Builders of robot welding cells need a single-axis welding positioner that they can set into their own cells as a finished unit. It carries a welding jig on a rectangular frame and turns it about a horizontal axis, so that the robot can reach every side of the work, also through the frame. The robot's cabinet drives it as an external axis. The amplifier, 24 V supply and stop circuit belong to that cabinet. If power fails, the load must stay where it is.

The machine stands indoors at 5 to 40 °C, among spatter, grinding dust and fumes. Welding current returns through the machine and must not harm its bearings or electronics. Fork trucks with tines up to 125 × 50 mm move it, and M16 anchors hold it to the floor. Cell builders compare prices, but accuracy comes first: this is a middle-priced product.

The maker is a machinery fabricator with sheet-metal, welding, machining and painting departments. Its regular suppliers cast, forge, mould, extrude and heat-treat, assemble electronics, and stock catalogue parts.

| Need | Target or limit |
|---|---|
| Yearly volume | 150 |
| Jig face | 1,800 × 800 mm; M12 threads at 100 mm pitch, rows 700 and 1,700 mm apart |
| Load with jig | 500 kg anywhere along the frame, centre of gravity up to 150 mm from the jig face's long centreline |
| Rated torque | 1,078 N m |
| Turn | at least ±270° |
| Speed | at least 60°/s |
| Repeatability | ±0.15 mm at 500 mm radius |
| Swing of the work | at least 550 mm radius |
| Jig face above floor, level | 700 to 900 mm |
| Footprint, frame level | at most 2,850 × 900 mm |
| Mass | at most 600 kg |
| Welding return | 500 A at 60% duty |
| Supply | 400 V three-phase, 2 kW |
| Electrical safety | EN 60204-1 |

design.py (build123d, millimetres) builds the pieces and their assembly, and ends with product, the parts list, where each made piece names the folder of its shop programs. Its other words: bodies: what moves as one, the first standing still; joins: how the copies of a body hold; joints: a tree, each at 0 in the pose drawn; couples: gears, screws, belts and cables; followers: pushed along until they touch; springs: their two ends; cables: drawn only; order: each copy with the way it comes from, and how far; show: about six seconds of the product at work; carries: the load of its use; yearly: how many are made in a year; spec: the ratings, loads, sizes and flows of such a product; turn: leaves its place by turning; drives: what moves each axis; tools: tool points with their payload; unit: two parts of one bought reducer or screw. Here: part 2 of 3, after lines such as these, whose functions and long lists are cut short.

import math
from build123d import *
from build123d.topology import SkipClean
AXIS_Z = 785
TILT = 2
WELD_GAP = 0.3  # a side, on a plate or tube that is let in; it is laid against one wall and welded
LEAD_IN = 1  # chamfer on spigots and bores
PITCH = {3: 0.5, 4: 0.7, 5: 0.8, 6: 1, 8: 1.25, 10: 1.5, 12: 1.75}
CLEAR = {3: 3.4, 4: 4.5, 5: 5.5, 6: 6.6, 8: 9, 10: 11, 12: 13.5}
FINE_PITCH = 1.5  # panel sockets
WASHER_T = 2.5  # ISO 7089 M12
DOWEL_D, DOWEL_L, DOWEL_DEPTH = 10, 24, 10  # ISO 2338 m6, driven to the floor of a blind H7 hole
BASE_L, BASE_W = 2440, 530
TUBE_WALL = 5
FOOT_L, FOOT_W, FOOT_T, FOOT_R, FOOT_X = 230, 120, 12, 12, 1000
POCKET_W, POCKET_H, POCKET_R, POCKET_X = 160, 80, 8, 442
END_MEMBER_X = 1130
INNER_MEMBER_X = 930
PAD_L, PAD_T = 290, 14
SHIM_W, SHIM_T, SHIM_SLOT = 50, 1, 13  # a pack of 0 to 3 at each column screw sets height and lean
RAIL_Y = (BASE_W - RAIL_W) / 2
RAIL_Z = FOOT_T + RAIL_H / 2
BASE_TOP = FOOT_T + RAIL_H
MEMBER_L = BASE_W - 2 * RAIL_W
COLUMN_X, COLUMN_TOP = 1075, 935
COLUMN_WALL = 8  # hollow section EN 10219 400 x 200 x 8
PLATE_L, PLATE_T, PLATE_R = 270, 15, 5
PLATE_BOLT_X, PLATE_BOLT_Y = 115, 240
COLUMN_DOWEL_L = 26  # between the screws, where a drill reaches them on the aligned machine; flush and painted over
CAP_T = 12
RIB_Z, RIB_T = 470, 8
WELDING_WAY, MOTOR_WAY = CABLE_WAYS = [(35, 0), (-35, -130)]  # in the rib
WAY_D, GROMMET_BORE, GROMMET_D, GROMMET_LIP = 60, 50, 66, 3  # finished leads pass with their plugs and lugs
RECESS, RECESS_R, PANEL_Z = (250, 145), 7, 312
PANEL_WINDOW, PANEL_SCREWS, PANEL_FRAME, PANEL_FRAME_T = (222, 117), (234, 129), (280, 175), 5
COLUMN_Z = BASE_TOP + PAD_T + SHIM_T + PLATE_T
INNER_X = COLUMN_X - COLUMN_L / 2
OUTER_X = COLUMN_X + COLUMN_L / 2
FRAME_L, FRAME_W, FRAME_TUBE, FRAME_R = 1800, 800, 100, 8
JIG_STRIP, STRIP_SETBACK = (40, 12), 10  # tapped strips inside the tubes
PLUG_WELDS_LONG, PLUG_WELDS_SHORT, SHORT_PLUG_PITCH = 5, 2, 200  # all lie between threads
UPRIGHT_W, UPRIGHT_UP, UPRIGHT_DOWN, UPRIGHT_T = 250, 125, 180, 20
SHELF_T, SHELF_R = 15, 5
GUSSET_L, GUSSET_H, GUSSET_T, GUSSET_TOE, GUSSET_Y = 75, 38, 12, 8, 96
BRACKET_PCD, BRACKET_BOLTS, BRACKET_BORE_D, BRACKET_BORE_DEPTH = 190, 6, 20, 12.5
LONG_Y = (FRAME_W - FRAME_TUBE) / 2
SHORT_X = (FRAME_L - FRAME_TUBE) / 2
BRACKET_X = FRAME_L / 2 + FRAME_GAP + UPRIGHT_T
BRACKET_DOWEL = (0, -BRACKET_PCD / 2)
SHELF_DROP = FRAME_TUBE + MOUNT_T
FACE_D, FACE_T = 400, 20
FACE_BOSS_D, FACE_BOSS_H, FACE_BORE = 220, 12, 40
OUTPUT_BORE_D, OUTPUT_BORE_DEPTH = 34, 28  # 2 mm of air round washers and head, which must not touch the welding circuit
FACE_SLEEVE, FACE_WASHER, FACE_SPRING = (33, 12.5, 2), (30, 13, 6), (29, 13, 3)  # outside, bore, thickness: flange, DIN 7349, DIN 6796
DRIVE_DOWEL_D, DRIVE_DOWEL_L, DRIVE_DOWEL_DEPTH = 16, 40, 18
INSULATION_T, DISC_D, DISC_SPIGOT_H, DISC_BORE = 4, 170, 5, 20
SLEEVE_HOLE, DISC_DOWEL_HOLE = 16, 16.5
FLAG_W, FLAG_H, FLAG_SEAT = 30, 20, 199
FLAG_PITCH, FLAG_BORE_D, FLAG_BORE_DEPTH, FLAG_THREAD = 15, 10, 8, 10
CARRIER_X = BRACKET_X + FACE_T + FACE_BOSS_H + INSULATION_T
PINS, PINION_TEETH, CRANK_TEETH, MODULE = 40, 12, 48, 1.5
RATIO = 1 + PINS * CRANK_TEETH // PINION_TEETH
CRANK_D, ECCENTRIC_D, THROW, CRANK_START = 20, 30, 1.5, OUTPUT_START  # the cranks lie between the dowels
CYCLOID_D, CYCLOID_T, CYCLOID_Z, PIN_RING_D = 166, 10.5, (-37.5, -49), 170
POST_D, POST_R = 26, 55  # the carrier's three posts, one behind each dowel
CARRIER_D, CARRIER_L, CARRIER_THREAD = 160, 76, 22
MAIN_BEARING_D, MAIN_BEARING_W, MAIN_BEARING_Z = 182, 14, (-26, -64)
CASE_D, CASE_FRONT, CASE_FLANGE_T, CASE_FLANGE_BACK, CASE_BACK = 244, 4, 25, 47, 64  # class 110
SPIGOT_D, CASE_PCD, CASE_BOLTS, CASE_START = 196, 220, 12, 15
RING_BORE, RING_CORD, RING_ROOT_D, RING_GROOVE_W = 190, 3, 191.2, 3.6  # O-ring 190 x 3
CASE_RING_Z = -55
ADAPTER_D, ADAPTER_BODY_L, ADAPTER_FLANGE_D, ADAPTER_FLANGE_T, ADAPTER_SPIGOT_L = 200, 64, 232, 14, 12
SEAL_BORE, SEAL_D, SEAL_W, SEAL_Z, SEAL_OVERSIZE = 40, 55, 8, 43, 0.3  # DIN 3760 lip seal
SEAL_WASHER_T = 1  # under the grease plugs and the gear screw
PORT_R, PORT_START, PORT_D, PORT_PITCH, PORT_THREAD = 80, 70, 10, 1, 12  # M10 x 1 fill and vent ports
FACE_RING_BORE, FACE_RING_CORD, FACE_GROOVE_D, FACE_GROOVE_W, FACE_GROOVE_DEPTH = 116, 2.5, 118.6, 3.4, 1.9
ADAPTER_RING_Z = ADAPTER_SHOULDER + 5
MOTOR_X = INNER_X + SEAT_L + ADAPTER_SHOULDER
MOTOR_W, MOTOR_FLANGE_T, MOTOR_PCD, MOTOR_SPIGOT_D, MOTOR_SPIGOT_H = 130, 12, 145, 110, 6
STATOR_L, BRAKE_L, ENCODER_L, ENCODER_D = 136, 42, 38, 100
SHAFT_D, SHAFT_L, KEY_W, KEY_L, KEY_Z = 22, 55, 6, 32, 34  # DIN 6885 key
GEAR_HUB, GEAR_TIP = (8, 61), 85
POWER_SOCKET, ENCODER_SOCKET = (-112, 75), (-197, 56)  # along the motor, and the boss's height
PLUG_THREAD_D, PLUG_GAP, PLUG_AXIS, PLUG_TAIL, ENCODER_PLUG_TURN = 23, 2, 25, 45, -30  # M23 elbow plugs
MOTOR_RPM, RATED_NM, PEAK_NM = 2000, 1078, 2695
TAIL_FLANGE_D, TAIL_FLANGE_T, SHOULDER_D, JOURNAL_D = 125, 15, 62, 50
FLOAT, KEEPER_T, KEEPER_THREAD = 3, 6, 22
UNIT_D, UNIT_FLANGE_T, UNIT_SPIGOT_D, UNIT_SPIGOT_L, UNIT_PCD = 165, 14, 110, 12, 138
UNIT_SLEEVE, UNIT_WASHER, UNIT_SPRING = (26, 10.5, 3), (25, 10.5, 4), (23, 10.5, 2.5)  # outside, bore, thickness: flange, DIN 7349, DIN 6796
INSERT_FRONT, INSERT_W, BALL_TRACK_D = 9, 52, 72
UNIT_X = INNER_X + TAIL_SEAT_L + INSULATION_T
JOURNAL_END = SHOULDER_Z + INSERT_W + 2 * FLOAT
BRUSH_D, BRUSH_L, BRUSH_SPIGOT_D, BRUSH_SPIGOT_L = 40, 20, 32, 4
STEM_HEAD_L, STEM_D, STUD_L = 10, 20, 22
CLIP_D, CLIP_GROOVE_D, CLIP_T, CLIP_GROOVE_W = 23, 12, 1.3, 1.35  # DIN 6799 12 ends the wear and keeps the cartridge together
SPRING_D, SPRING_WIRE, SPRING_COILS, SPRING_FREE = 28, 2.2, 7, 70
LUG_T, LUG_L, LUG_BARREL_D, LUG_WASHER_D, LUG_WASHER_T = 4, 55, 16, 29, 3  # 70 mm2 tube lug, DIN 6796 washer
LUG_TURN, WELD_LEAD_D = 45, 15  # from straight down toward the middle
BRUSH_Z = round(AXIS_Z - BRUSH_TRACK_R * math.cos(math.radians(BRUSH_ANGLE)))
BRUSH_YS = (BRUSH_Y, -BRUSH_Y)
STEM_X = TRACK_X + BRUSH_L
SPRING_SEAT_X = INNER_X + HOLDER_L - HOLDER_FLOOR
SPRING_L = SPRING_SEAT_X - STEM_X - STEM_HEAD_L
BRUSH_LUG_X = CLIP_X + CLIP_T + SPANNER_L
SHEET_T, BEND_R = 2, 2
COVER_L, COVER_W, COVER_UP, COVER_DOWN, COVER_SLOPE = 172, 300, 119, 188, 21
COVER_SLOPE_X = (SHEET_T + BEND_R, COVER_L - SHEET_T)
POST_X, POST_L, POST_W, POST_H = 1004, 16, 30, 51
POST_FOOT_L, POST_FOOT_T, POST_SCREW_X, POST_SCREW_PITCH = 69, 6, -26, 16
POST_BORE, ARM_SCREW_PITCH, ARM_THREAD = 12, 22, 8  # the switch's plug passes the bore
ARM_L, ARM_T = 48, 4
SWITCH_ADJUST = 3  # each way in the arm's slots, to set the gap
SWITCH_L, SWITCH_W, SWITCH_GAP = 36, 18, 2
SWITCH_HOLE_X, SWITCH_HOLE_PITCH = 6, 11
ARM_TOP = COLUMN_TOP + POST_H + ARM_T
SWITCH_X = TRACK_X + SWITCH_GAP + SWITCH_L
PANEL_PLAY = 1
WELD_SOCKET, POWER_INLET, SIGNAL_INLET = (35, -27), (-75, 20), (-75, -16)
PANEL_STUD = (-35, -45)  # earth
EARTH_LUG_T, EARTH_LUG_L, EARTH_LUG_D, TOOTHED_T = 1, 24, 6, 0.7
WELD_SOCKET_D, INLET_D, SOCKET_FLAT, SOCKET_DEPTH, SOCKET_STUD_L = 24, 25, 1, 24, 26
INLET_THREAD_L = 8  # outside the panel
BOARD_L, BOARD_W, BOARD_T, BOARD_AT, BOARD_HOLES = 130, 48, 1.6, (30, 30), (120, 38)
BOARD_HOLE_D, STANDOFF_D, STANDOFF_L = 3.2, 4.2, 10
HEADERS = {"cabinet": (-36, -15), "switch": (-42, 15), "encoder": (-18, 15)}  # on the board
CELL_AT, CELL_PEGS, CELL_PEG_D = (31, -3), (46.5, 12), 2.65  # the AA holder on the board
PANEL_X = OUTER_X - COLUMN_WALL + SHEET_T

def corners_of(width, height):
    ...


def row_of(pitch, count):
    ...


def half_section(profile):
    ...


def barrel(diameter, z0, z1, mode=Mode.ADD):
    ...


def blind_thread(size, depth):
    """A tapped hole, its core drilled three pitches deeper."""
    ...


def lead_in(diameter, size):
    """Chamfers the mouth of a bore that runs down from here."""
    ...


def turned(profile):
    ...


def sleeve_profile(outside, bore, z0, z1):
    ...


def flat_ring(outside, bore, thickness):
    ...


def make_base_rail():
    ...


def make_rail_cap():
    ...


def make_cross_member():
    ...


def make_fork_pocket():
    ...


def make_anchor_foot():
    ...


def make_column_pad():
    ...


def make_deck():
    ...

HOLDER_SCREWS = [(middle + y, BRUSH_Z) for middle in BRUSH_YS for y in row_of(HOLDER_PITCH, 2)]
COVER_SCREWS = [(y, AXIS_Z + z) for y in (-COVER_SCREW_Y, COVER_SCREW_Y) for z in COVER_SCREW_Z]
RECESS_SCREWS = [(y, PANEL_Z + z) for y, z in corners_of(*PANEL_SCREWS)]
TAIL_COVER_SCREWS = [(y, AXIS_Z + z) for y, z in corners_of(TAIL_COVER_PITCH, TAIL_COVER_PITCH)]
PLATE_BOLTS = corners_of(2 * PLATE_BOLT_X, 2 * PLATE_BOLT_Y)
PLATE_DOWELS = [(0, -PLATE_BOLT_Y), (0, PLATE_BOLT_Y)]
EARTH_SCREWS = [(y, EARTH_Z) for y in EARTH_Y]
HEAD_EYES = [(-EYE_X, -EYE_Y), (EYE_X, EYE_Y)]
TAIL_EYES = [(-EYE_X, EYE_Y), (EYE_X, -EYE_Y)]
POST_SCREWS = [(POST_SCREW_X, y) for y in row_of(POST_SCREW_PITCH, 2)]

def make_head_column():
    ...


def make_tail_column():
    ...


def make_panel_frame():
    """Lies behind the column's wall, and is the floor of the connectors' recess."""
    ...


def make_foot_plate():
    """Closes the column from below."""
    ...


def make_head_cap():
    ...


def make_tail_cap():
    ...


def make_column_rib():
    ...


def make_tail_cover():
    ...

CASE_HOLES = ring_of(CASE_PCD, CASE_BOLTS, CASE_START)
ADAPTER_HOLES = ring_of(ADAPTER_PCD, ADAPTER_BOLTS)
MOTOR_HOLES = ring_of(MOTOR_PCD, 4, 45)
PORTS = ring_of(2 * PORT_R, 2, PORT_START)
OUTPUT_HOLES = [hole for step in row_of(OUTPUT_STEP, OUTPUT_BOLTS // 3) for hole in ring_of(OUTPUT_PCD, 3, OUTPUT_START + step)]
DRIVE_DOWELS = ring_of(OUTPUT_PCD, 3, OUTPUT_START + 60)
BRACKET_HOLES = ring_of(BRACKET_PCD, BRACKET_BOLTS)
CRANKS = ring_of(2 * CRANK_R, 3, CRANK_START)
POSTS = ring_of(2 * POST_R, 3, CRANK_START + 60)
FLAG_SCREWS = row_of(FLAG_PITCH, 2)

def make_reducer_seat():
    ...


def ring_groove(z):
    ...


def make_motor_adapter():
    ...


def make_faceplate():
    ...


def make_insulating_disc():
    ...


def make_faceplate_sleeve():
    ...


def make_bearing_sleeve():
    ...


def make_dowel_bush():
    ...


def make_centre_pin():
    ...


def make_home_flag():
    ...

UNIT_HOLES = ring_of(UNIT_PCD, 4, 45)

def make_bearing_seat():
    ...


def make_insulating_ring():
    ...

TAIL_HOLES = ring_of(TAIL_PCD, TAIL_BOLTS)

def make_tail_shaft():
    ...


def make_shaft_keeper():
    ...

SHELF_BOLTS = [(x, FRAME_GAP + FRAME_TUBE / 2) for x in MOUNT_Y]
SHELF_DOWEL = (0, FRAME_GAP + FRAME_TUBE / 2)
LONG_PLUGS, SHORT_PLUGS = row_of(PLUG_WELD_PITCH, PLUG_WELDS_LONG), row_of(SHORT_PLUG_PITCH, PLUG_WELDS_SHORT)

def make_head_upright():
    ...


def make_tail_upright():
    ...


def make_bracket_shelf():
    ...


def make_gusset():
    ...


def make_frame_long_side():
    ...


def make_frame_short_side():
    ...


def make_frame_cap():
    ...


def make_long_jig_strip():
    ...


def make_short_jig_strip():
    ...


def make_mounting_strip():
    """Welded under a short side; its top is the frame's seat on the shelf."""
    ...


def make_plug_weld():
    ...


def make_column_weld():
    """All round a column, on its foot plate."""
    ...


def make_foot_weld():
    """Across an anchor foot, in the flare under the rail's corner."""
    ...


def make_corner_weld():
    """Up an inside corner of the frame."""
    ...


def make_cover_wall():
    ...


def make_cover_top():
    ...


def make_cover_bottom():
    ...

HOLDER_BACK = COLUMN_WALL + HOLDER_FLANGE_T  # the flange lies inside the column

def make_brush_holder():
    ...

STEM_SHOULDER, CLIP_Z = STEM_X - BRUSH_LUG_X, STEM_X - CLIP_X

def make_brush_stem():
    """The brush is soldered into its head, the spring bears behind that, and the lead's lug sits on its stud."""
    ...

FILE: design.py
def make_brush():
    spigot = BRUSH_SPIGOT_D - 0.15
    return turned([(0, -BRUSH_SPIGOT_L), (spigot, -BRUSH_SPIGOT_L, LEAD_IN / 2), (spigot, 0), (BRUSH_D - 0.25, 0), (BRUSH_D - 0.25, BRUSH_L, LEAD_IN / 2), (0, BRUSH_L)])


def make_brush_clip():
    """DIN 6799, open toward +x."""
    with BuildPart() as clip:
        with BuildSketch():
            Circle(CLIP_D / 2)
            Circle(CLIP_GROOVE_D / 2, mode=Mode.SUBTRACT)
            Rectangle(CLIP_D, 0.85 * CLIP_GROOVE_D, align=(Align.MIN, Align.CENTER), mode=Mode.SUBTRACT)
        extrude(amount=CLIP_T)
    return clip.part


def make_brush_spring():
    return turned(sleeve_profile(SPRING_D, SPRING_D - 2 * SPRING_WIRE, 0, SPRING_L))


# ================================================================ home switch
ARM_SCREWS = [(0, y) for y in row_of(ARM_SCREW_PITCH, 2)]
SWITCH_SCREWS = [(POST_X - SWITCH_X + SWITCH_HOLE_X, y) for y in row_of(SWITCH_HOLE_PITCH, 2)]


def make_switch_post():
    with BuildPart() as post:
        with Locations((POST_L / 2, 0)):
            Box(POST_FOOT_L, POST_W, POST_FOOT_T, align=(Align.MAX, Align.CENTER, Align.MIN))
        Box(POST_L, POST_W, POST_H, align=(Align.CENTER, Align.CENTER, Align.MIN))
        Hole(POST_BORE / 2)
        with Locations(*POST_SCREWS):
            Hole(CLEAR[5] / 2)
        with Locations(*[(x, y, POST_H) for x, y in ARM_SCREWS]):
            blind_thread(3, ARM_THREAD)
    return post.part


def make_switch_arm():
    with BuildPart() as arm:
        with BuildSketch():
            with Locations((-POST_L / 2, 0)):
                RectangleRounded(ARM_L, POST_W, 2, align=(Align.MIN, Align.CENTER))
            SlotCenterPoint((-POST_L / 2, 0), (0, 0), POST_BORE + 0.5, mode=Mode.SUBTRACT)
            with Locations(*ARM_SCREWS):
                Circle(CLEAR[3] / 2, mode=Mode.SUBTRACT)
            with Locations(*SWITCH_SCREWS):
                SlotCenterToCenter(2 * SWITCH_ADJUST, CLEAR[3], mode=Mode.SUBTRACT)
        extrude(amount=ARM_T)
    return arm.part


# ================================================================ connector panel
STANDOFFS = [(BOARD_AT[0] + x, BOARD_AT[1] + y) for x, y in corners_of(*BOARD_HOLES)]
SOCKETS = [(WELD_SOCKET, WELD_SOCKET_D), (POWER_INLET, INLET_D), (SIGNAL_INLET, INLET_D)]


def d_shape(diameter, play=0):
    """A socket's threaded barrel, with the flat that keeps it from turning."""
    with BuildSketch() as shape:
        Circle(diameter / 2 + play)
        split(bisect_by=Plane.XZ.offset(SOCKET_FLAT - diameter / 2 - play))
    return shape.sketch


def make_connector_panel():
    with BuildPart() as panel:
        with BuildSketch():
            RectangleRounded(RECESS[0] - 2 * PANEL_PLAY, RECESS[1] - 2 * PANEL_PLAY, RECESS_R - PANEL_PLAY)
            with Locations(*corners_of(*PANEL_SCREWS)):
                Circle(CLEAR[4] / 2, mode=Mode.SUBTRACT)
            with Locations(*STANDOFFS):
                Circle(STANDOFF_D / 2, mode=Mode.SUBTRACT)
            with Locations(PANEL_STUD):
                Circle(6 / 2, mode=Mode.SUBTRACT)
            for place, diameter in SOCKETS:
                hole = d_shape(diameter, 0.25)
                with Locations(place):
                    add(hole, mode=Mode.SUBTRACT)
        extrude(amount=SHEET_T)
    return panel.part


def make_junction_board():
    with BuildPart() as board:
        with BuildSketch():
            Rectangle(BOARD_L, BOARD_W)
            with Locations(*corners_of(*BOARD_HOLES)):
                Circle(BOARD_HOLE_D / 2, mode=Mode.SUBTRACT)
            with Locations(*[(CELL_AT[0] + x, CELL_AT[1] + y) for x, y in corners_of(*CELL_PEGS)[1::2]]):
                Circle(CELL_PEG_D / 2, mode=Mode.SUBTRACT)
        extrude(amount=BOARD_T)
    return board.part


# ================================================================ bought: reducer (z = 0 is the output face)
def make_reducer_case():
    spigot, front = SPIGOT_D - 0.04, CASE_FLANGE_T - CASE_FLANGE_BACK
    near, far = MAIN_BEARING_Z[0], MAIN_BEARING_Z[1] + MAIN_BEARING_W
    with BuildPart() as case:
        revolve(half_section([
            (MAIN_BEARING_D, -CASE_BACK), (spigot, -CASE_BACK, LEAD_IN), (spigot, -CASE_FLANGE_BACK), (CASE_D, -CASE_FLANGE_BACK, LEAD_IN),
            (CASE_D, front, LEAD_IN), (spigot, front), (spigot, -CASE_FRONT, LEAD_IN), (MAIN_BEARING_D, -CASE_FRONT),
            (MAIN_BEARING_D, near), (PIN_RING_D, near), (PIN_RING_D, far), (MAIN_BEARING_D, far)]), Axis.Z)
        revolve(ring_groove(CASE_RING_Z), Axis.Z, mode=Mode.SUBTRACT)
        with Locations(*CASE_HOLES):
            Hole(CLEAR[10] / 2)
    return case.part


def make_reducer_carrier():
    near, far = MAIN_BEARING_Z[0], MAIN_BEARING_Z[1] + MAIN_BEARING_W
    with BuildPart() as carrier:
        barrel(CARRIER_D - 0.06, near, 0)
        barrel(CARRIER_D - 0.06, -CARRIER_L, far)
        with Locations(*POSTS):
            barrel(POST_D, far, near)
        with Locations(*CRANKS):
            barrel(CRANK_D, -CARRIER_L, near + 11, Mode.SUBTRACT)
        barrel(MODULE * (PINION_TEETH + 2), -CARRIER_L, far, Mode.SUBTRACT)
        Hole(FACE_BORE / 2, DISC_SPIGOT_H + 1)
        lead_in(FACE_BORE, LEAD_IN / 2)
        with Locations(*OUTPUT_HOLES):
            Hole(12 / 2, CARRIER_THREAD)
        with Locations(*DRIVE_DOWELS):
            Hole(DRIVE_DOWEL_D / 2, DRIVE_DOWEL_DEPTH)
    return carrier.part


def make_reducer_bearing():
    return turned(sleeve_profile(MAIN_BEARING_D, CARRIER_D, 0, MAIN_BEARING_W))


def lip_seal(bore, outside, width):
    """The open side, toward the grease, is +z."""
    return turned([(bore + 1, 0), (outside, 0), (outside, width), (outside - 4, width), (outside - 4, 2), (bore + 5, 2), (bore + 5, width - 1), (bore - 0.4, width - 2)])


def make_reducer_seal():
    return lip_seal(CARRIER_D, MAIN_BEARING_D, 7)


def make_reducer_crank():
    with BuildPart() as crank:
        barrel(CRANK_D - 0.06, -CARRIER_L - 16, MAIN_BEARING_Z[0] + 10)
        for z, throw in zip(CYCLOID_Z, (THROW, -THROW)):
            with Locations((throw, 0)):
                barrel(ECCENTRIC_D - 0.06, z, z + CYCLOID_T)
        barrel(MODULE * CRANK_TEETH - 0.4, -CARRIER_L - 14, -CARRIER_L - 2)  # the gear, at its pitch circle
    return crank.part


def make_cycloid_disc():
    with BuildPart() as disc:
        barrel(CYCLOID_D, 0, CYCLOID_T)
        with Locations(*CRANKS, (0, 0)):
            Hole(ECCENTRIC_D / 2)
        with Locations(*POSTS):
            Hole(POST_D / 2 + THROW + 0.5)
    return disc.part


def make_input_gear():
    with BuildPart() as gear:
        revolve(half_section([
            (SHAFT_D, GEAR_HUB[0], LEAD_IN / 2), (SEAL_BORE, GEAR_HUB[0]), (SEAL_BORE, GEAR_HUB[1], 2 * LEAD_IN), (MODULE * PINION_TEETH - 0.4, GEAR_HUB[1]),
            (MODULE * PINION_TEETH - 0.4, GEAR_TIP, LEAD_IN), (CLEAR[6], GEAR_TIP), (CLEAR[6], SHAFT_L), (SHAFT_D, SHAFT_L)]), Axis.Z)
        with Locations((0, SHAFT_D / 2)):
            Box(KEY_W, 5.6, 2 * (SHAFT_L - 2), mode=Mode.SUBTRACT)
    return gear.part


# ================================================================ bought: servo motor (z = 0 is the flange's face)
def motor_section(z):
    with BuildSketch(Plane.XY.offset(z)) as section:
        Rectangle(MOTOR_W, MOTOR_W)
        with GridLocations(MOTOR_W, MOTOR_W, 2, 2):
            RectangleRounded(46, 46, 9, mode=Mode.SUBTRACT)
        with GridLocations(MOTOR_W, 10, 2, 8):
            Rectangle(8, 5, mode=Mode.SUBTRACT)
    return section.sketch


def motor_socket(z, height):
    """A boss with an M23 barrel, pointing to -y."""
    with Locations(Plane((0, -height, z), z_dir=(0, -1, 0))):
        Box(32, 32, 10, align=(Align.CENTER, Align.CENTER, Align.MAX))
        barrel(PLUG_THREAD_D, 0, 14)


def make_motor_stator():
    with BuildPart() as stator:
        with BuildSketch():
            RectangleRounded(MOTOR_W, MOTOR_W, 10)
            with Locations(*MOTOR_HOLES):
                Circle(CLEAR[8] / 2, mode=Mode.SUBTRACT)
        extrude(amount=-MOTOR_FLANGE_T)
        extrude(motor_section(-STATOR_L), STATOR_L - MOTOR_FLANGE_T)
        barrel(MOTOR_SPIGOT_D - 0.03, 0, MOTOR_SPIGOT_H)
        motor_socket(*POWER_SOCKET)
        barrel(70, -STATOR_L + 14, -18, Mode.SUBTRACT)
        Hole(25 / 2)
    return stator.part


def make_motor_brake():
    with BuildPart() as brake:
        extrude(motor_section(-STATOR_L - BRAKE_L), BRAKE_L)
        barrel(82, -STATOR_L - 16, -STATOR_L - 8, Mode.SUBTRACT)
        Hole(26 / 2)
    return brake.part


def make_motor_encoder():
    front = -STATOR_L - BRAKE_L
    with BuildPart() as encoder:
        revolve(half_section([(0, front - ENCODER_L), (ENCODER_D, front - ENCODER_L, 4), (ENCODER_D, front), (26, front), (26, front - 10), (50, front - 10), (50, front - 24), (0, front - 24)]), Axis.Z)
        motor_socket(*ENCODER_SOCKET)
    return encoder.part


KEY_SEAT = Plane((0, SHAFT_D / 2 - 3.5, KEY_Z), x_dir=(0, 0, 1), z_dir=(0, 1, 0))


def make_motor_rotor():
    back = -STATOR_L - BRAKE_L
    with BuildPart() as rotor:
        barrel(SHAFT_D - 0.02, MOTOR_SPIGOT_H, SHAFT_L)
        barrel(25 - 0.06, back - 16, MOTOR_SPIGOT_H)
        barrel(68, -STATOR_L + 18, -22)  # magnets
        barrel(80, -STATOR_L - 15, -STATOR_L - 9)  # brake disc
        barrel(46, back - 18, back - 16)  # code disc
        with BuildSketch(KEY_SEAT):
            SlotOverall(KEY_L, KEY_W)
        extrude(amount=KEY_W, mode=Mode.SUBTRACT)
        with Locations((0, 0, SHAFT_L)):
            Hole(6 / 2, 20)
    return rotor.part


def make_motor_key():
    with BuildPart() as key:
        with BuildSketch():
            SlotOverall(KEY_L, KEY_W)
        extrude(amount=KEY_W)
    return key.part


def make_elbow_plug():
    with BuildPart() as plug:
        barrel(28, 0, 14)
        barrel(24, 14, PLUG_AXIS + 12)
        with Locations(Plane((0, 0, PLUG_AXIS), z_dir=(1, 0, 0))):
            barrel(20, 0, PLUG_TAIL)
        Hole(PLUG_THREAD_D / 2, 12)
    return plug.part


# ================================================================ bought: tail bearing (z = 0 is the flange's seat)
def make_bearing_housing():
    with BuildPart() as housing:
        revolve(half_section([
            (90, -UNIT_SPIGOT_L), (UNIT_SPIGOT_D - 0.04, -UNIT_SPIGOT_L, LEAD_IN), (UNIT_SPIGOT_D - 0.04, 0), (UNIT_D, 0), (UNIT_D, UNIT_FLANGE_T, LEAD_IN),
            (108, UNIT_FLANGE_T), (104, 28), (90, 28), (90, 22), (64, 22), (64, 19), (BALL_TRACK_D, 19), (BALL_TRACK_D, 1), (64, 1), (64, -2), (90, -2)]), Axis.Z)
        with Locations(*UNIT_HOLES):
            Hole(SLEEVE_HOLE / 2)
    return housing.part


def make_bearing_inner_ring():
    back = INSERT_W - INSERT_FRONT
    return turned([(JOURNAL_D, -INSERT_FRONT, LEAD_IN), (SHOULDER_D, -INSERT_FRONT), (SHOULDER_D, 1.1), (BALL_TRACK_D - 0.06, 1.1),
                   (BALL_TRACK_D - 0.06, 18.9), (SHOULDER_D, 18.9), (SHOULDER_D, back), (JOURNAL_D, back, LEAD_IN)])


# ================================================================ bought: electrical fittings
def make_home_switch():
    with BuildPart() as switch:
        Box(SWITCH_L, SWITCH_W, SWITCH_W, align=(Align.MIN, Align.CENTER, Align.MIN))
        chamfer(switch.edges().group_by(Axis.X)[-1], 1.5)
        with Locations(*[(SWITCH_HOLE_X, y) for y in row_of(SWITCH_HOLE_PITCH, 2)]):
            Hole(3.2 / 2)
    return switch.part


def make_cable_bush():
    return turned([(4, -12), (POST_BORE + 0.4, -12, 0.5), (POST_BORE + 0.4, 0), (POST_BORE + 3, 0), (POST_BORE + 3, 1, 0.4), (4, 1, 0.4)])


def make_rib_grommet():
    top = RIB_T + GROMMET_LIP
    return turned([(GROMMET_BORE, -GROMMET_LIP, 2), (GROMMET_D, -GROMMET_LIP, 2), (GROMMET_D, 0), (WAY_D, 0),
                   (WAY_D, RIB_T), (GROMMET_D, RIB_T), (GROMMET_D, top, 2), (GROMMET_BORE, top, 2)])


def make_inlet():
    """M23 socket that goes into the panel from behind with its lead on, drawn with its dust cap; z = 0 lies on the panel, +z goes into the column."""
    with BuildPart() as inlet:
        revolve(half_section([(0, -20), (23, -20, 2), (23, -INLET_THREAD_L), (0, -INLET_THREAD_L)]), Axis.Z)
        extrude(Pos(0, 0, -INLET_THREAD_L) * d_shape(INLET_D), INLET_THREAD_L + SHEET_T)
        barrel(30, SHEET_T, SHEET_T + 3)
        barrel(23, SHEET_T, SOCKET_DEPTH)
    return inlet.part


def make_welding_socket():
    with BuildPart() as socket:
        revolve(half_section([(13, -20), (30, -20, 2), (32, -4), (36, -4), (36, 0), (0, 0), (0, -2), (13, -2)]), Axis.Z)
        extrude(d_shape(WELD_SOCKET_D), 12)
        barrel(21, 12, SOCKET_DEPTH)
        barrel(12, SOCKET_DEPTH, SOCKET_DEPTH + SOCKET_STUD_L)
    return socket.part


def cable_lug(hole, thickness, length, barrel_d):
    with BuildPart() as lug:
        with BuildSketch():
            SlotCenterPoint((length / 4, 0), (0, 0), 1.8 * hole)
            Circle(hole / 2, mode=Mode.SUBTRACT)
        extrude(amount=thickness)
        with Locations(Plane((0, 0, barrel_d / 2), z_dir=(1, 0, 0))):
            barrel(barrel_d, 0.45 * length, length)
    return lug.part


# ================================================================ bought: standard parts
CAP_HEADS = {3: (5.5, 2.5), 5: (8.5, 4), 6: (10, 5), 8: (13, 6), 10: (16, 8), 12: (18, 10)}  # ISO 4762: head, key
BUTTON_HEADS = {3: (5.7, 1.65, 2), 4: (7.6, 2.2, 2.5), 6: (10.5, 3.3, 4)}  # ISO 7380: head, height, key


def key_socket(flats, top):
    with BuildSketch(Plane.XY.offset(top)) as socket:
        RegularPolygon(flats / 2, 6, major_radius=False)
    return socket.sketch


def cap_screw(size, length):
    head, key = CAP_HEADS[size]
    with BuildPart() as screw:
        revolve(half_section([(0, -length), (size, -length, min(0.6, 0.12 * size)), (size, 0), (head, 0), (head, size, size / 10), (0, size)]), Axis.Z)
        extrude(key_socket(key, size), -0.55 * size, mode=Mode.SUBTRACT)
    return screw.part


def button_screw(size, length):
    head, height, key = BUTTON_HEADS[size]
    with BuildPart() as screw:
        with BuildSketch(Plane.XZ):
            with BuildLine():
                Polyline((0.65 * key, height), (0, height), (0, -length), (size / 2, -length), (size / 2, 0), (head / 2, 0), (head / 2, 0.15 * height))
                RadiusArc((head / 2, 0.15 * height), (0.65 * key, height), -0.55 * head)
            make_face()
        revolve(axis=Axis.Z)
        extrude(key_socket(key, height), -0.6 * height, mode=Mode.SUBTRACT)
    return screw.part


def hex_nut(size, flats, height):
    with BuildPart() as nut:
        extrude(key_socket(flats, 0), height)
        revolve(half_section([(size, 0), (1.16 * flats, 0, 0.07 * flats), (1.16 * flats, height, 0.07 * flats), (size, height)]), Axis.Z, mode=Mode.INTERSECT)
    return nut.part


def make_column_shim():
    """Its slot is open toward -y, so that it slides in round the screw."""
    with BuildPart() as shim:
        with BuildSketch():
            RectangleRounded(SHIM_W, SHIM_W, PLATE_R)
            SlotCenterPoint((0, -SHIM_W / 2), (0, 0), SHIM_SLOT, mode=Mode.SUBTRACT)
        extrude(amount=SHIM_T)
    return shim.part


def dowel(diameter, length):
    return turned([(0, 0), (diameter, 0, diameter / 10), (diameter, length, diameter / 10), (0, length)])


def o_ring(bore, cord):
    with BuildPart() as ring:
        Torus((bore + cord) / 2, cord / 2)
    return ring.part


def make_grease_plug():
    """DIN 908 M10 x 1."""
    with BuildPart() as plug:
        revolve(half_section([(0, -8), (PORT_D, -8, 0.5), (PORT_D, 0), (14, 0), (14, 3, 0.5), (0, 3)]), Axis.Z)
        extrude(key_socket(5, 3), -5, mode=Mode.SUBTRACT)
    return plug.part


# ================================================================ places
def rightward(x, y=0, z=AXIS_Z):
    """Own z along +x, own y up."""
    return Plane((x, y, z), x_dir=(0, 1, 0), z_dir=(1, 0, 0)).location


def leftward(x, y=0, z=AXIS_Z):
    """Own z along -x, own y up."""
    return Plane((x, y, z), x_dir=(0, -1, 0), z_dir=(-1, 0, 0)).location


def stacked(*rings):
    """The top of each ring, laid one on another."""
    return [Pos(0, 0, sum(thickness for _, _, thickness in rings[:k + 1])) for k in range(len(rings))]


OVER = Rot(180, 0, 0)
HALF_TURN = Rot(0, 0, 180)
ACROSS = Rot(0, 0, 90)
BOTH = [Location(), HALF_TURN]  # head and tail, or far and near side
HEAD, TAIL = COLUMNS = [end * Pos(-COLUMN_X, 0, 0) for end in BOTH]
TURNED = Pos(0, 0, AXIS_Z) * Rot(TILT, 0, 0) * Pos(0, 0, -AXIS_Z)
REDUCER = rightward(-CARRIER_X)
CARRIER = TURNED * REDUCER
MOTOR = rightward(-MOTOR_X)
FACEPLATE = TURNED * rightward(-BRACKET_X)
FLAG = FACEPLATE * Pos(0, FLAG_SEAT, -FACE_T / 2) * Rot(-90, 0, 0)
SHAFT = TURNED * rightward(BRACKET_X)
UNIT = rightward(UNIT_X)
UPRIGHTS = [TURNED * end * rightward(-BRACKET_X) for end in BOTH]
SHELVES = [TURNED * end * Pos(UPRIGHT_T - BRACKET_X, 0, AXIS_Z - SHELF_DROP - SHELF_T) * Rot(0, 0, -90) for end in BOTH]
LONG_SIDES = [TURNED * side * Pos(0, LONG_Y, AXIS_Z - FRAME_TUBE / 2) for side in BOTH]
SHORT_SIDES = [TURNED * end * Pos(-SHORT_X, 0, AXIS_Z - FRAME_TUBE / 2) * ACROSS for end in BOTH]
COVER = Pos(-OUTER_X, 0, AXIS_Z)
POST = Pos(-POST_X, 0, COLUMN_TOP)
PANEL = rightward(-PANEL_X, 0, PANEL_Z)
BOARD = PANEL * Pos(*BOARD_AT, STANDOFF_L)
STEMS = [rightward(-STEM_X, y, BRUSH_Z) for y in BRUSH_YS]
BRUSH_LUGS = [leftward(-BRUSH_LUG_X, y, BRUSH_Z) * Rot(0, 0, math.copysign(LUG_TURN, y) - 90) for y in BRUSH_YS]
SOCKET_LUGS = [PANEL * Pos(*WELD_SOCKET, SOCKET_DEPTH + LUG_T) * side for side in (OVER, Location())]  # back to back
EARTHS = [*[leftward(-INNER_X - COLUMN_WALL, y, z) * ACROSS for y, z in EARTH_SCREWS], PANEL * Pos(*PANEL_STUD, SHEET_T)]
POWER_PLUG = Pos(POWER_SOCKET[0] - MOTOR_X, 0, AXIS_Z - POWER_SOCKET[1] - PLUG_GAP) * OVER
ENCODER_PLUG = Pos(ENCODER_SOCKET[0] - MOTOR_X, 0, AXIS_Z - ENCODER_SOCKET[1] - PLUG_GAP) * Rot(0, 0, ENCODER_PLUG_TURN) * OVER
FACE_SLEEVES = [FACEPLATE * Pos(x, y, -OUTPUT_BORE_DEPTH) for x, y in OUTPUT_HOLES]
PORT_FACES = [MOTOR * Pos(x, y) * OVER for x, y in PORTS]
UNIT_SLEEVES = [UNIT * Pos(x, y, UNIT_FLANGE_T) for x, y in UNIT_HOLES]
COLUMN_BOLTS = [column * Pos(x, y, COLUMN_Z) for column in COLUMNS for x, y in PLATE_BOLTS]
FRAME_BOLTS = [shelf * Pos(x, y) * OVER for shelf in SHELVES for x, y in SHELF_BOLTS]
NUTTED_LUGS = [*BRUSH_LUGS, SOCKET_LUGS[1]]
SHIMS = [column * side * Pos(x, PLATE_BOLT_Y, BASE_TOP + PAD_T) for column in COLUMNS for side in BOTH for x in (-PLATE_BOLT_X, PLATE_BOLT_X)]
PLUG_WELDS = [side * Pos(x, 0, FRAME_TUBE / 2) for sides, plugs in ((LONG_SIDES, LONG_PLUGS), (SHORT_SIDES, SHORT_PLUGS)) for side in sides for x in plugs]
INSIDE_CORNERS = [side * Pos(x, -FRAME_TUBE / 2) * Rot(0, 0, turn) for side in LONG_SIDES for x, turn in ((FRAME_TUBE - FRAME_L / 2, -90), (FRAME_L / 2 - FRAME_TUBE, 180))]
ON_WASHER = Pos(0, 0, WASHER_T)
ON_FACE_SLEEVE, ON_FACE_WASHER, ON_FACE_SPRING, ON_FACE_SPRINGS = stacked(FACE_SLEEVE, FACE_WASHER, FACE_SPRING, FACE_SPRING)
ON_UNIT_SLEEVE, ON_UNIT_WASHER, ON_UNIT_SPRING = stacked(UNIT_SLEEVE, UNIT_WASHER, UNIT_SPRING)
ON_EARTH_LUG = Pos(0, 0, EARTH_LUG_T)
ON_TOOTHED = ON_EARTH_LUG * Pos(0, 0, TOOTHED_T)

ON_ARM = POST * Pos(0, 0, POST_H + ARM_T)

if __name__ == "__main__":
    rail, rail_cap, member, pocket, foot, pad = make_base_rail(), make_rail_cap(), make_cross_member(), make_fork_pocket(), make_anchor_foot(), make_column_pad()
    foot_plate, rib, face_sleeve, unit_sleeve = make_foot_plate(), make_column_rib(), make_faceplate_sleeve(), make_bearing_sleeve()
    shelf, gusset, frame_cap = make_bracket_shelf(), make_gusset(), make_frame_cap()
    long_side, short_side = make_frame_long_side(), make_frame_short_side()
    long_strip, short_strip, mounting_strip = make_long_jig_strip(), make_short_jig_strip(), make_mounting_strip()
    main_bearing, crank, cycloid, grease_plug = make_reducer_bearing(), make_reducer_crank(), make_cycloid_disc(), make_grease_plug()
    plug, inlet, lug, spigot_ring = make_elbow_plug(), make_inlet(), cable_lug(13, LUG_T, LUG_L, LUG_BARREL_D), o_ring(RING_BORE, RING_CORD)
    m12x25, m12x35, m12x40 = (cap_screw(12, length) for length in (25, 35, 40))
    m10x45, m8x30, m8x25, m8x12, m5x20, m5x16, m3x25 = cap_screw(10, 45), cap_screw(8, 30), cap_screw(8, 25), cap_screw(8, 12), cap_screw(5, 20), cap_screw(5, 16), cap_screw(3, 25)
    m6x10, m6x8, m4x6, m3x10, m3x6 = button_screw(6, 10), button_screw(6, 8), button_screw(4, 6), button_screw(3, 10), button_screw(3, 6)
    face_washer, unit_washer, plug_ring = flat_ring(*FACE_WASHER), flat_ring(*UNIT_WASHER), flat_ring(14, 10.2, SEAL_WASHER_T)
    face_spring, unit_spring = flat_ring(*FACE_SPRING), flat_ring(*UNIT_SPRING)  # as pressed flat
    lug_washer, toothed = flat_ring(LUG_WASHER_D, 13, LUG_WASHER_T), flat_ring(11, 6.4, TOOTHED_T)  # as pressed flat
    earth_lug = cable_lug(6.4, EARTH_LUG_T, EARTH_LUG_L, EARTH_LUG_D)
    washer, nut_m12, nut_m3, inlet_nut = flat_ring(24, 13, WASHER_T), hex_nut(12, 18, 10.8), hex_nut(3, 5.5, 2.4), hex_nut(INLET_D, 28, 4)
    pin, column_pin, drive_pin = dowel(DOWEL_D, DOWEL_L), dowel(DOWEL_D, COLUMN_DOWEL_L), dowel(DRIVE_DOWEL_D, DRIVE_DOWEL_L)
    standoff, shim, grommet, bush = flat_ring(STANDOFF_D, 3, STANDOFF_L), make_column_shim(), make_rib_grommet(), make_dowel_bush()
    holder, stem, brush, spring, clip = make_brush_holder(), make_brush_stem(), make_brush(), make_brush_spring(), make_brush_clip()
    plug_weld, column_weld, foot_weld, corner_weld = make_plug_weld(), make_column_weld(), make_foot_weld(), make_corner_weld()
    under_top, under_floor = Pos(0, 0, FRAME_TUBE / 2 - TUBE_WALL - JIG_STRIP[1]), OVER * Pos(0, 0, FRAME_TUBE / 2)
    slope_root = Pos(0, 0, -COVER_DOWN - COVER_SLOPE_X[0] * math.tan(math.radians(COVER_SLOPE)))

    assembly = Compound(children=[
        *[side * Pos(0, RAIL_Y, RAIL_Z) * rail for side in BOTH],  # Base rail
        *[side * Pos(0, RAIL_Y, 0) * end * rightward(-BASE_L / 2, 0, RAIL_Z - WELD_GAP) * rail_cap for side in BOTH for end in BOTH],  # Rail cap
        *[end * Pos(-x, 0, RAIL_Z) * ACROSS * member for end in BOTH for x in (END_MEMBER_X, INNER_MEMBER_X)],  # Cross member
        *[end * Pos(-POCKET_X, 0, RAIL_Z - WELD_GAP) * ACROSS * pocket for end in BOTH],  # Fork pocket
        *[side * Pos(x, MEMBER_L / 2, 0) * foot for side in BOTH for x in (-FOOT_X, FOOT_X)],  # Anchor foot
        *[side * Pos(x, BASE_W / 2, FOOT_T) * foot_weld for side in BOTH for x in (-FOOT_X, FOOT_X)],  # Foot weld
        *[side * Pos(x, RAIL_Y, BASE_TOP) * pad for side in BOTH for x in (-COLUMN_X, COLUMN_X)],  # Column pad
        Pos(0, 0, BASE_TOP) * make_deck(),  # Deck-1
        *[column * Pos(0, 0, COLUMN_Z - PLATE_T) * foot_plate for column in COLUMNS],  # Foot plate
        HEAD * Pos(0, 0, COLUMN_Z) * make_head_column(),  # Head column-1
        TAIL * Pos(0, 0, COLUMN_Z) * make_tail_column(),  # Tail column-1
        *[column * Pos(0, 0, COLUMN_Z) * column_weld for column in COLUMNS],  # Column weld
        PANEL * Pos(0, 0, SHEET_T) * make_panel_frame(),  # Panel frame-1
        *[column * Pos(0, 0, RIB_Z) * rib for column in COLUMNS],  # Column rib
        HEAD * Pos(0, 0, COLUMN_TOP - CAP_T) * make_head_cap(),  # Head cap-1
        TAIL * Pos(0, 0, COLUMN_TOP - CAP_T) * make_tail_cap(),  # Tail cap-1
        rightward(-INNER_X) * make_reducer_seat(),  # Reducer seat-1
        leftward(INNER_X) * make_bearing_seat(),  # Bearing seat-1
        *[place * shim for place in SHIMS],  # Column shim
        *[place * washer for place in COLUMN_BOLTS],  # Column washer
        *[place * ON_WASHER * m12x35 for place in COLUMN_BOLTS],  # Column screw
        *[column * Pos(x, y, BASE_TOP + PAD_T - DOWEL_DEPTH) * column_pin for column in COLUMNS for x, y in PLATE_DOWELS],  # Column dowel
        *[column * Pos(x, y, COLUMN_TOP) * m8x12 for column, eyes in ((HEAD, HEAD_EYES), (TAIL, TAIL_EYES)) for x, y in eyes],  # Closing screw
        REDUCER * make_reducer_case(),  # Reducer case-1
        CARRIER * make_reducer_carrier(),  # Reducer carrier-1
        *[REDUCER * Pos(0, 0, z) * main_bearing for z in MAIN_BEARING_Z],  # Reducer bearing
        REDUCER * Pos(0, 0, -CASE_FRONT) * OVER * make_reducer_seal(),  # Reducer seal-1
        *[CARRIER * Pos(x, y) * crank for x, y in CRANKS],  # Reducer crank
        *[CARRIER * Pos(throw, 0, z) * cycloid for z, throw in zip(CYCLOID_Z, (THROW, -THROW))],  # Cycloid disc
        *[place * spigot_ring for place in (REDUCER * Pos(0, 0, CASE_RING_Z), MOTOR * Pos(0, 0, ADAPTER_RING_Z))],  # Spigot O-ring
        *[REDUCER * Pos(x, y, CASE_FLANGE_T - CASE_FLANGE_BACK) * m10x45 for x, y in CASE_HOLES],  # Reducer screw
        MOTOR * make_motor_adapter(),  # Motor adapter-1
        MOTOR * Pos(0, 0, SEAL_Z) * lip_seal(SEAL_BORE, SEAL_D + SEAL_OVERSIZE, SEAL_W),  # Input seal-1
        MOTOR * Pos(0, 0, FACE_GROOVE_DEPTH / 2) * o_ring(FACE_RING_BORE, FACE_RING_CORD),  # Motor O-ring-1
        *[MOTOR * Pos(x, y, ADAPTER_BODY_L) * OVER * m8x30 for x, y in ADAPTER_HOLES],  # Adapter screw
        *[place * plug_ring for place in PORT_FACES],  # Plug ring
        *[place * Pos(0, 0, SEAL_WASHER_T) * grease_plug for place in PORT_FACES],  # Grease plug
        MOTOR * make_motor_stator(),  # Motor stator-1
        MOTOR * make_motor_rotor(),  # Motor rotor-1
        MOTOR * make_motor_brake(),  # Motor brake-1
        MOTOR * make_motor_encoder(),  # Motor encoder-1
        MOTOR * KEY_SEAT.location * make_motor_key(),  # Motor key-1
        MOTOR * make_input_gear(),  # Input gear-1
        MOTOR * Pos(0, 0, GEAR_TIP) * turned(sleeve_profile(11, 6.7, 0, SEAL_WASHER_T)),  # Gear seal-1
        MOTOR * Pos(0, 0, GEAR_TIP + SEAL_WASHER_T) * cap_screw(6, 45),  # Gear screw-1
        *[MOTOR * Pos(x, y, -MOTOR_FLANGE_T) * OVER * m8x25 for x, y in MOTOR_HOLES],  # Motor screw
        POWER_PLUG * plug,  # Power plug-1
        ENCODER_PLUG * plug,  # Encoder plug-1
        *[CARRIER * Pos(x, y, -DRIVE_DOWEL_DEPTH) * drive_pin for x, y in DRIVE_DOWELS],  # Drive dowel
        *[CARRIER * Pos(x, y, INSULATION_T) * bush for x, y in DRIVE_DOWELS],  # Dowel bush
        CARRIER * make_insulating_disc(),  # Insulating disc-1
        FACEPLATE * make_faceplate(),  # Faceplate-1
        FACEPLATE * make_centre_pin(),  # Centre pin-1
        *[place * face_sleeve for place in FACE_SLEEVES],  # Faceplate sleeve
        *[place * ON_FACE_SLEEVE * face_washer for place in FACE_SLEEVES],  # Faceplate washer
        *[place * seat * face_spring for seat in (ON_FACE_WASHER, ON_FACE_SPRING) for place in FACE_SLEEVES],  # Faceplate spring washer
        *[place * ON_FACE_SPRINGS * m12x40 for place in FACE_SLEEVES],  # Faceplate screw
        FLAG * make_home_flag(),  # Home flag-1
        *[FLAG * Pos(x, 0, FLAG_H - FLAG_BORE_DEPTH) * m5x20 for x in FLAG_SCREWS],  # Flag screw
        UNIT * make_insulating_ring(),  # Insulating ring-1
        UNIT * make_bearing_housing(),  # Bearing housing-1
        UNIT * make_bearing_inner_ring(),  # Bearing inner ring-1
        *[place * unit_sleeve for place in UNIT_SLEEVES],  # Bearing sleeve
        *[place * ON_UNIT_SLEEVE * unit_washer for place in UNIT_SLEEVES],  # Bearing washer
        *[place * ON_UNIT_WASHER * unit_spring for place in UNIT_SLEEVES],  # Bearing spring washer
        *[place * ON_UNIT_SPRING * m10x45 for place in UNIT_SLEEVES],  # Bearing screw
        SHAFT * make_tail_shaft(),  # Tail shaft-1
        *[SHAFT * Pos(x, y, TAIL_FLANGE_T) * m8x25 for x, y in TAIL_HOLES],  # Shaft screw
        SHAFT * Pos(0, 0, JOURNAL_END) * make_shaft_keeper(),  # Shaft keeper-1
        SHAFT * Pos(0, 0, JOURNAL_END + KEEPER_T) * m12x25,  # Keeper screw-1
        rightward(OUTER_X) * make_tail_cover(),  # Tail cover-1
        UPRIGHTS[0] * make_head_upright(),  # Head upright-1
        UPRIGHTS[1] * make_tail_upright(),  # Tail upright-1
        *[place * shelf for place in SHELVES],  # Bracket shelf
        *[place * Plane((x - GUSSET_T / 2, 0, 0), x_dir=(0, 1, 0), z_dir=(1, 0, 0)).location * gusset for place in SHELVES for x in (-GUSSET_Y, GUSSET_Y)],  # Gusset
        *[UPRIGHTS[0] * Pos(x, y, UPRIGHT_T - BRACKET_BORE_DEPTH) * m12x25 for x, y in BRACKET_HOLES],  # Bracket screw
        FACEPLATE * Pos(*BRACKET_DOWEL, -DOWEL_DEPTH) * pin,  # Bracket dowel-1
        *[place * long_side for place in LONG_SIDES],  # Frame long side
        *[place * short_side for place in SHORT_SIDES],  # Frame short side
        *[place * end * rightward(-FRAME_L / 2, 0, -WELD_GAP) * frame_cap for place in LONG_SIDES for end in BOTH],  # Frame cap
        *[place * under_top * long_strip for place in LONG_SIDES],  # Long jig strip
        *[place * under_top * short_strip for place in SHORT_SIDES],  # Short jig strip
        *[place * under_floor * mounting_strip for place in SHORT_SIDES],  # Mounting strip
        *[place * plug_weld for place in PLUG_WELDS],  # Plug weld
        *[place * corner_weld for place in INSIDE_CORNERS],  # Corner weld
        *[place * Pos(*SHELF_DOWEL, SHELF_T - DOWEL_DEPTH) * pin for place in SHELVES],  # Frame dowel
        *[place * washer for place in FRAME_BOLTS],  # Frame washer
        *[place * ON_WASHER * m12x35 for place in FRAME_BOLTS],  # Frame screw
        *[rightward(-INNER_X, y, BRUSH_Z) * holder for y in BRUSH_YS],  # Brush holder
        *[place * stem for place in STEMS],  # Brush stem
        *[place * brush for place in STEMS],  # Brush
        *[place * Pos(0, 0, CLIP_Z - CLIP_T) * ACROSS * clip for place in STEMS],  # Brush clip
        *[rightward(-SPRING_SEAT_X, y, BRUSH_Z) * spring for y in BRUSH_YS],  # Brush spring
        *[leftward(-INNER_X - HOLDER_BACK, y, z) * m5x20 for y, z in HOLDER_SCREWS],  # Holder screw
        *[place * lug for place in BRUSH_LUGS + SOCKET_LUGS],  # Welding lug
        *[place * Pos(0, 0, LUG_T) * lug_washer for place in NUTTED_LUGS],  # Lug washer
        *[place * Pos(0, 0, LUG_T + LUG_WASHER_T) * nut_m12 for place in NUTTED_LUGS],  # Lug nut
        COVER * make_cover_wall(),  # Cover wall-1
        COVER * Pos(0, 0, COVER_UP) * make_cover_top(),  # Cover top-1
        COVER * slope_root * Rot(0, COVER_SLOPE, 0) * Pos(0, 0, -SHEET_T) * make_cover_bottom(),  # Cover bottom-1
        *[end * leftward(-OUTER_X - SHEET_T, y, z) * m6x10 for end, screws in zip(BOTH, (COVER_SCREWS, TAIL_COVER_SCREWS)) for y, z in screws],  # Cover screw
        POST * make_switch_post(),  # Switch post-1
        POST * Pos(0, 0, POST_H) * make_switch_arm(),  # Switch arm-1
        ON_ARM * make_cable_bush(),  # Cable bush-1
        Pos(-SWITCH_X, 0, ARM_TOP) * make_home_switch(),  # Home switch-1
        *[POST * Pos(x, y, POST_FOOT_T) * m5x16 for x, y in POST_SCREWS],  # Post screw
        *[ON_ARM * Pos(x, y) * m3x10 for x, y in ARM_SCREWS],  # Arm screw
        *[ON_ARM * Pos(x, y, SWITCH_W) * m3x25 for x, y in SWITCH_SCREWS],  # Switch screw
        *[POST * Pos(x, y, POST_H) * OVER * nut_m3 for x, y in SWITCH_SCREWS],  # Switch nut
        PANEL * make_connector_panel(),  # Connector panel-1
        *[leftward(-PANEL_X, y, z) * m4x6 for y, z in RECESS_SCREWS],  # Panel screw
        PANEL * Pos(*WELD_SOCKET) * make_welding_socket(),  # Welding socket-1
        PANEL * Pos(*WELD_SOCKET, SHEET_T) * hex_nut(WELD_SOCKET_D, 30, 5),  # Socket nut-1
        PANEL * Pos(*POWER_INLET) * inlet,  # Power inlet-1
        PANEL * Pos(*SIGNAL_INLET) * inlet,  # Signal inlet-1
        *[PANEL * Pos(x, y) * OVER * inlet_nut for x, y in (POWER_INLET, SIGNAL_INLET)],  # Inlet nut
        *[PANEL * Pos(x, y) * standoff for x, y in STANDOFFS],  # Standoff
        BOARD * make_junction_board(),  # Junction board-1
        *[BOARD * Pos(x, y, BOARD_T) * m3x6 for x, y in corners_of(*BOARD_HOLES)],  # Board screw
        PANEL * Pos(*PANEL_STUD) * turned([(0, 0), (6, 0), (6, 12, 0.6), (0, 12)]),  # Earth stud-1
        *[place * earth_lug for place in EARTHS],  # Earth lug
        *[place * ON_EARTH_LUG * toothed for place in EARTHS],  # Earth washer
        *[place * ON_TOOTHED * m6x8 for place in EARTHS[:2]],  # Earth screw
        EARTHS[2] * ON_TOOTHED * hex_nut(6, 10, 5.2),  # Earth nut-1
        *[HEAD * Pos(x, y, RIB_Z) * grommet for x, y in CABLE_WAYS],  # Rib grommet
    ])


# ================================================================ product
BLUE, OCHRE, BLACK = "#0a34c4 paint", "#a8740a paint", "#0c0c0e paint"
S235, S355, C45, DC01 = "mild steel S235", "structural steel S355", "steel C45", "steel DC01"
LAMINATE = "phenolic laminate"
REDUCER_NAME = f"two-stage cycloidal reducer, class 110, ratio {RATIO}, {RATED_NM} N m, with main bearings, seal and input gear"
MOTOR_NAME = "AC servo motor 130 frame, 400 V 2 kW 6 A, 2000 rpm 9.55 N m, with 24 V 12 N m brake, absolute encoder and thermal protector"
UNIT_NAME = "self-aligning piloted flange bearing unit UCFC210"
RIGHT, LEFT, UP, DOWN, FAR, NEAR = [1, 0, 0], [-1, 0, 0], [0, 0, 1], [0, 0, -1], [0, 1, 0], [0, -1, 0]
FRAME_UP = [0, -math.sin(math.radians(TILT)), math.cos(math.radians(TILT))]
FRAME_DOWN = [-v for v in FRAME_UP]


def copies(name, last, first=1):
    return [f"{name}-{k}" for k in range(first, last + 1)]


def point(place, x=0, y=0, z=0):
    return [round(v, 4) for v in (place * Pos(x, y, z)).position]


def thread(male, size, start, end, pitch=None):
    return {"male": male, "d": size, "pitch": pitch or PITCH[size], "from": list(start), "to": list(end)}


def tapped(size, points, z0, z1, pitch=None):
    return [thread(False, size, (x, y, z0), (x, y, z1), pitch) for x, y in points]


def made(name, material, finish, **more):
    return {name: {"folder": name.lower().replace(" ", "_"), "material": material, "finish": finish, **more}}


def bought(name, sold_as, material=None, finish=None, grams=None, threads=None, **more):
    facts = {"bought": sold_as, "material": material, "finish": finish, "grams": grams, "threads": threads, **more}
    return {name: {key: value for key, value in facts.items() if value}}


def screws(name, sold_as):
    return bought(name, sold_as, finish="blackened steel")


def weld_metal(name, laid_as, finish):
    return bought(name, f"MAG filler wire G3Si1, laid as {laid_as}", S235, finish)


def socket_thread(z, height):
    return [thread(True, PLUG_THREAD_D, (0, -height, z), (0, -height - 14, z), 1)]


def put(names, way=None, travel=None, **more):
    return {"put": [names] if isinstance(names, str) else names, **({"from": way, "travel": travel} if way else {}), **more}


def cable(diameter, finish, *stations):
    """Each station is a point and the way the cable runs there, and its body if that is not the base."""
    return {"d": diameter, "finish": finish, "through": [[s[2] if len(s) > 2 else "base", list(s[0]), list(s[1])] for s in stations]}


def through_rib(way, x, y):
    """Upward through a grommet, so far off its middle."""
    return [(point(HEAD, way[0] + x, way[1] + y, RIB_Z + z), UP) for z in (-15, RIB_T + 15)]


def lug_end(place):
    return point(place, LUG_L, 0, LUG_BARREL_D / 2)


def onto_brush(k):
    """The last station of a brush's lead."""
    turn = math.radians(math.copysign(LUG_TURN, BRUSH_YS[k - 1]))
    return lug_end(BRUSH_LUGS[k - 1]), [0, math.sin(turn), math.cos(turn)], f"brush {k}"


def in_head(x, y, z):
    """From the head column's middle, at the panel's height."""
    return [x - COLUMN_X, y, PANEL_Z + z]


def earth_lug_end(k):
    return point(EARTHS[k], EARTH_LUG_L, 0, EARTH_LUG_D / 2)


def header(name):
    return point(BOARD, *HEADERS[name], BOARD_T)


REDUCER_PARTS = ["Reducer case-1", "Reducer carrier-1", "Reducer seal-1", *copies("Reducer bearing", 2), *copies("Reducer crank", 3), *copies("Cycloid disc", 2)]
MOTOR_PARTS = ["Motor stator-1", "Motor rotor-1", "Motor brake-1", "Motor encoder-1"]
INLET_THREAD = [thread(True, INLET_D, (0, 0, SHEET_T), (0, 0, -INLET_THREAD_L), FINE_PITCH)]
UPRIGHT_COPIES = ["Head upright-1", "Tail upright-1"]
PLUGGED_SIDES = [side for name, count in (("Frame long side", PLUG_WELDS_LONG), ("Frame short side", PLUG_WELDS_SHORT)) for side in copies(name, 2) for _ in range(count)]
ON_AXIS = {"axis": RIGHT, "type": "hinge"}

product = {
    "name": "Single-axis headstock-tailstock welding positioner, 500 kg",
    "yearly": 150,
    "pieces": {
        **made("Base rail", S235, BLUE), **made("Rail cap", S235, BLUE), **made("Cross member", S235, BLUE), **made("Fork pocket", S235, BLUE),
        **made("Anchor foot", S235, BLUE), **made("Column pad", S235, BLUE), **made("Deck", DC01, BLUE),
        **made("Head column", S235, BLUE), **made("Tail column", S235, BLUE),
        **made("Foot plate", S235, BLUE), **made("Column rib", S235, BLUE), **made("Panel frame", S235, BLUE),
        **made("Head cap", S235, BLUE), **made("Tail cap", S235, BLUE), **made("Reducer seat", S355, BLUE), **made("Bearing seat", S355, BLUE),
        **made("Motor adapter", C45, "blackened steel"), **made("Faceplate", C45, BLACK), **made("Centre pin", C45, "zinc steel"), **made("Home flag", S235, BLACK),
        **made("Insulating disc", LAMINATE, "#8a5a2b plastic"), **made("Insulating ring", LAMINATE, "#8a5a2b plastic"),
        **made("Faceplate sleeve", "FR4", "#a8ac6a plastic"), **made("Bearing sleeve", LAMINATE, "#8a5a2b plastic"), **made("Dowel bush", LAMINATE, "#8a5a2b plastic"),
        **made("Tail shaft", C45, "blackened steel"), **made("Shaft keeper", C45, "blackened steel"), **made("Tail cover", DC01, BLUE),
        **made("Head upright", S235, BLACK), **made("Tail upright", S235, BLACK), **made("Bracket shelf", S235, BLACK), **made("Gusset", S235, BLACK),
        **made("Frame long side", S235, OCHRE), **made("Frame short side", S235, OCHRE), **made("Frame cap", S235, OCHRE),
        **made("Long jig strip", S235, OCHRE), **made("Short jig strip", S235, OCHRE), **made("Mounting strip", S235, OCHRE),
        **made("Brush holder", LAMINATE, "#8a5a2b plastic"), **made("Brush stem", "brass C360", "brass", threads=[thread(True, 12, (0, 0, STEM_SHOULDER - STUD_L), (0, 0, STEM_SHOULDER - LUG_T))]),
        **made("Brush spring", "spring steel", "steel"),
        **made("Cover wall", DC01, BLUE), **made("Cover top", DC01, BLUE), **made("Cover bottom", DC01, BLUE),
        **made("Switch post", S235, BLACK), **made("Switch arm", S235, "zinc steel"),
        **made("Connector panel", DC01, "#1c1c20 paint"), **made("Junction board", "FR4", "green"),
        **weld_metal("Column weld", "a fillet", BLUE), **weld_metal("Foot weld", "a fillet", BLUE),
        **weld_metal("Corner weld", "a fillet", OCHRE), **weld_metal("Plug weld", "a plug weld and ground flush", OCHRE),
        **bought("Reducer case", REDUCER_NAME, "steel", "blackened steel", 5600),
        **bought("Reducer carrier", REDUCER_NAME, "steel", "steel", 6400, tapped(12, OUTPUT_HOLES, 0, -CARRIER_THREAD)),
        **bought("Reducer bearing", REDUCER_NAME, "steel", "chrome", 480),
        **bought("Reducer seal", REDUCER_NAME, "rubber NBR", "black rubber", 50),
        **bought("Reducer crank", REDUCER_NAME, "steel", "steel", 520),
        **bought("Cycloid disc", REDUCER_NAME, "steel", "steel", 1250),
        **bought("Input gear", REDUCER_NAME, "steel", "steel", 400),
        **bought("Motor stator", MOTOR_NAME, "aluminium", "black paint", 5300, socket_thread(*POWER_SOCKET)),
        **bought("Motor rotor", MOTOR_NAME, "steel", "steel", 2700, tapped(6, [(0, 0)], SHAFT_L, SHAFT_L - 20)),
        **bought("Motor brake", MOTOR_NAME, "steel", "dark grey paint", 1600),
        **bought("Motor encoder", MOTOR_NAME, "aluminium", "black paint", 400, socket_thread(*ENCODER_SOCKET)),
        **bought("Motor key", f"parallel key DIN 6885 A {KEY_W}x{KEY_W}x{KEY_L}", "steel", "steel", 9),
        **bought("Power plug", "M23 elbow plug, keyed, 6 poles, 630 V 28 A", "zinc", "nickel", 140, tapped(PLUG_THREAD_D, [(0, 0)], 0, 12, 1)),
        **bought("Encoder plug", "M23 elbow plug, keyed, 12 poles, signal", "zinc", "nickel", 120, tapped(PLUG_THREAD_D, [(0, 0)], 0, 12, 1)),
        **bought("Input seal", f"shaft lip seal DIN 3760 {SEAL_BORE}x{SEAL_D}x{SEAL_W}", "rubber NBR", "black rubber", 14),
        **bought("Spigot O-ring", f"ORING {RING_BORE}x{RING_CORD}", "rubber NBR"),
        **bought("Motor O-ring", f"ORING {FACE_RING_BORE}x{FACE_RING_CORD}", "rubber NBR"),
        **bought("Grease plug", "screw plug DIN 908 M10x1", "steel", "zinc steel", 7, [thread(True, PORT_D, (0, 0, 0), (0, 0, -8), PORT_PITCH)]),
        **bought("Plug ring", "sealing ring DIN 7603 A 10x14x1", "copper", "copper", 0.6),
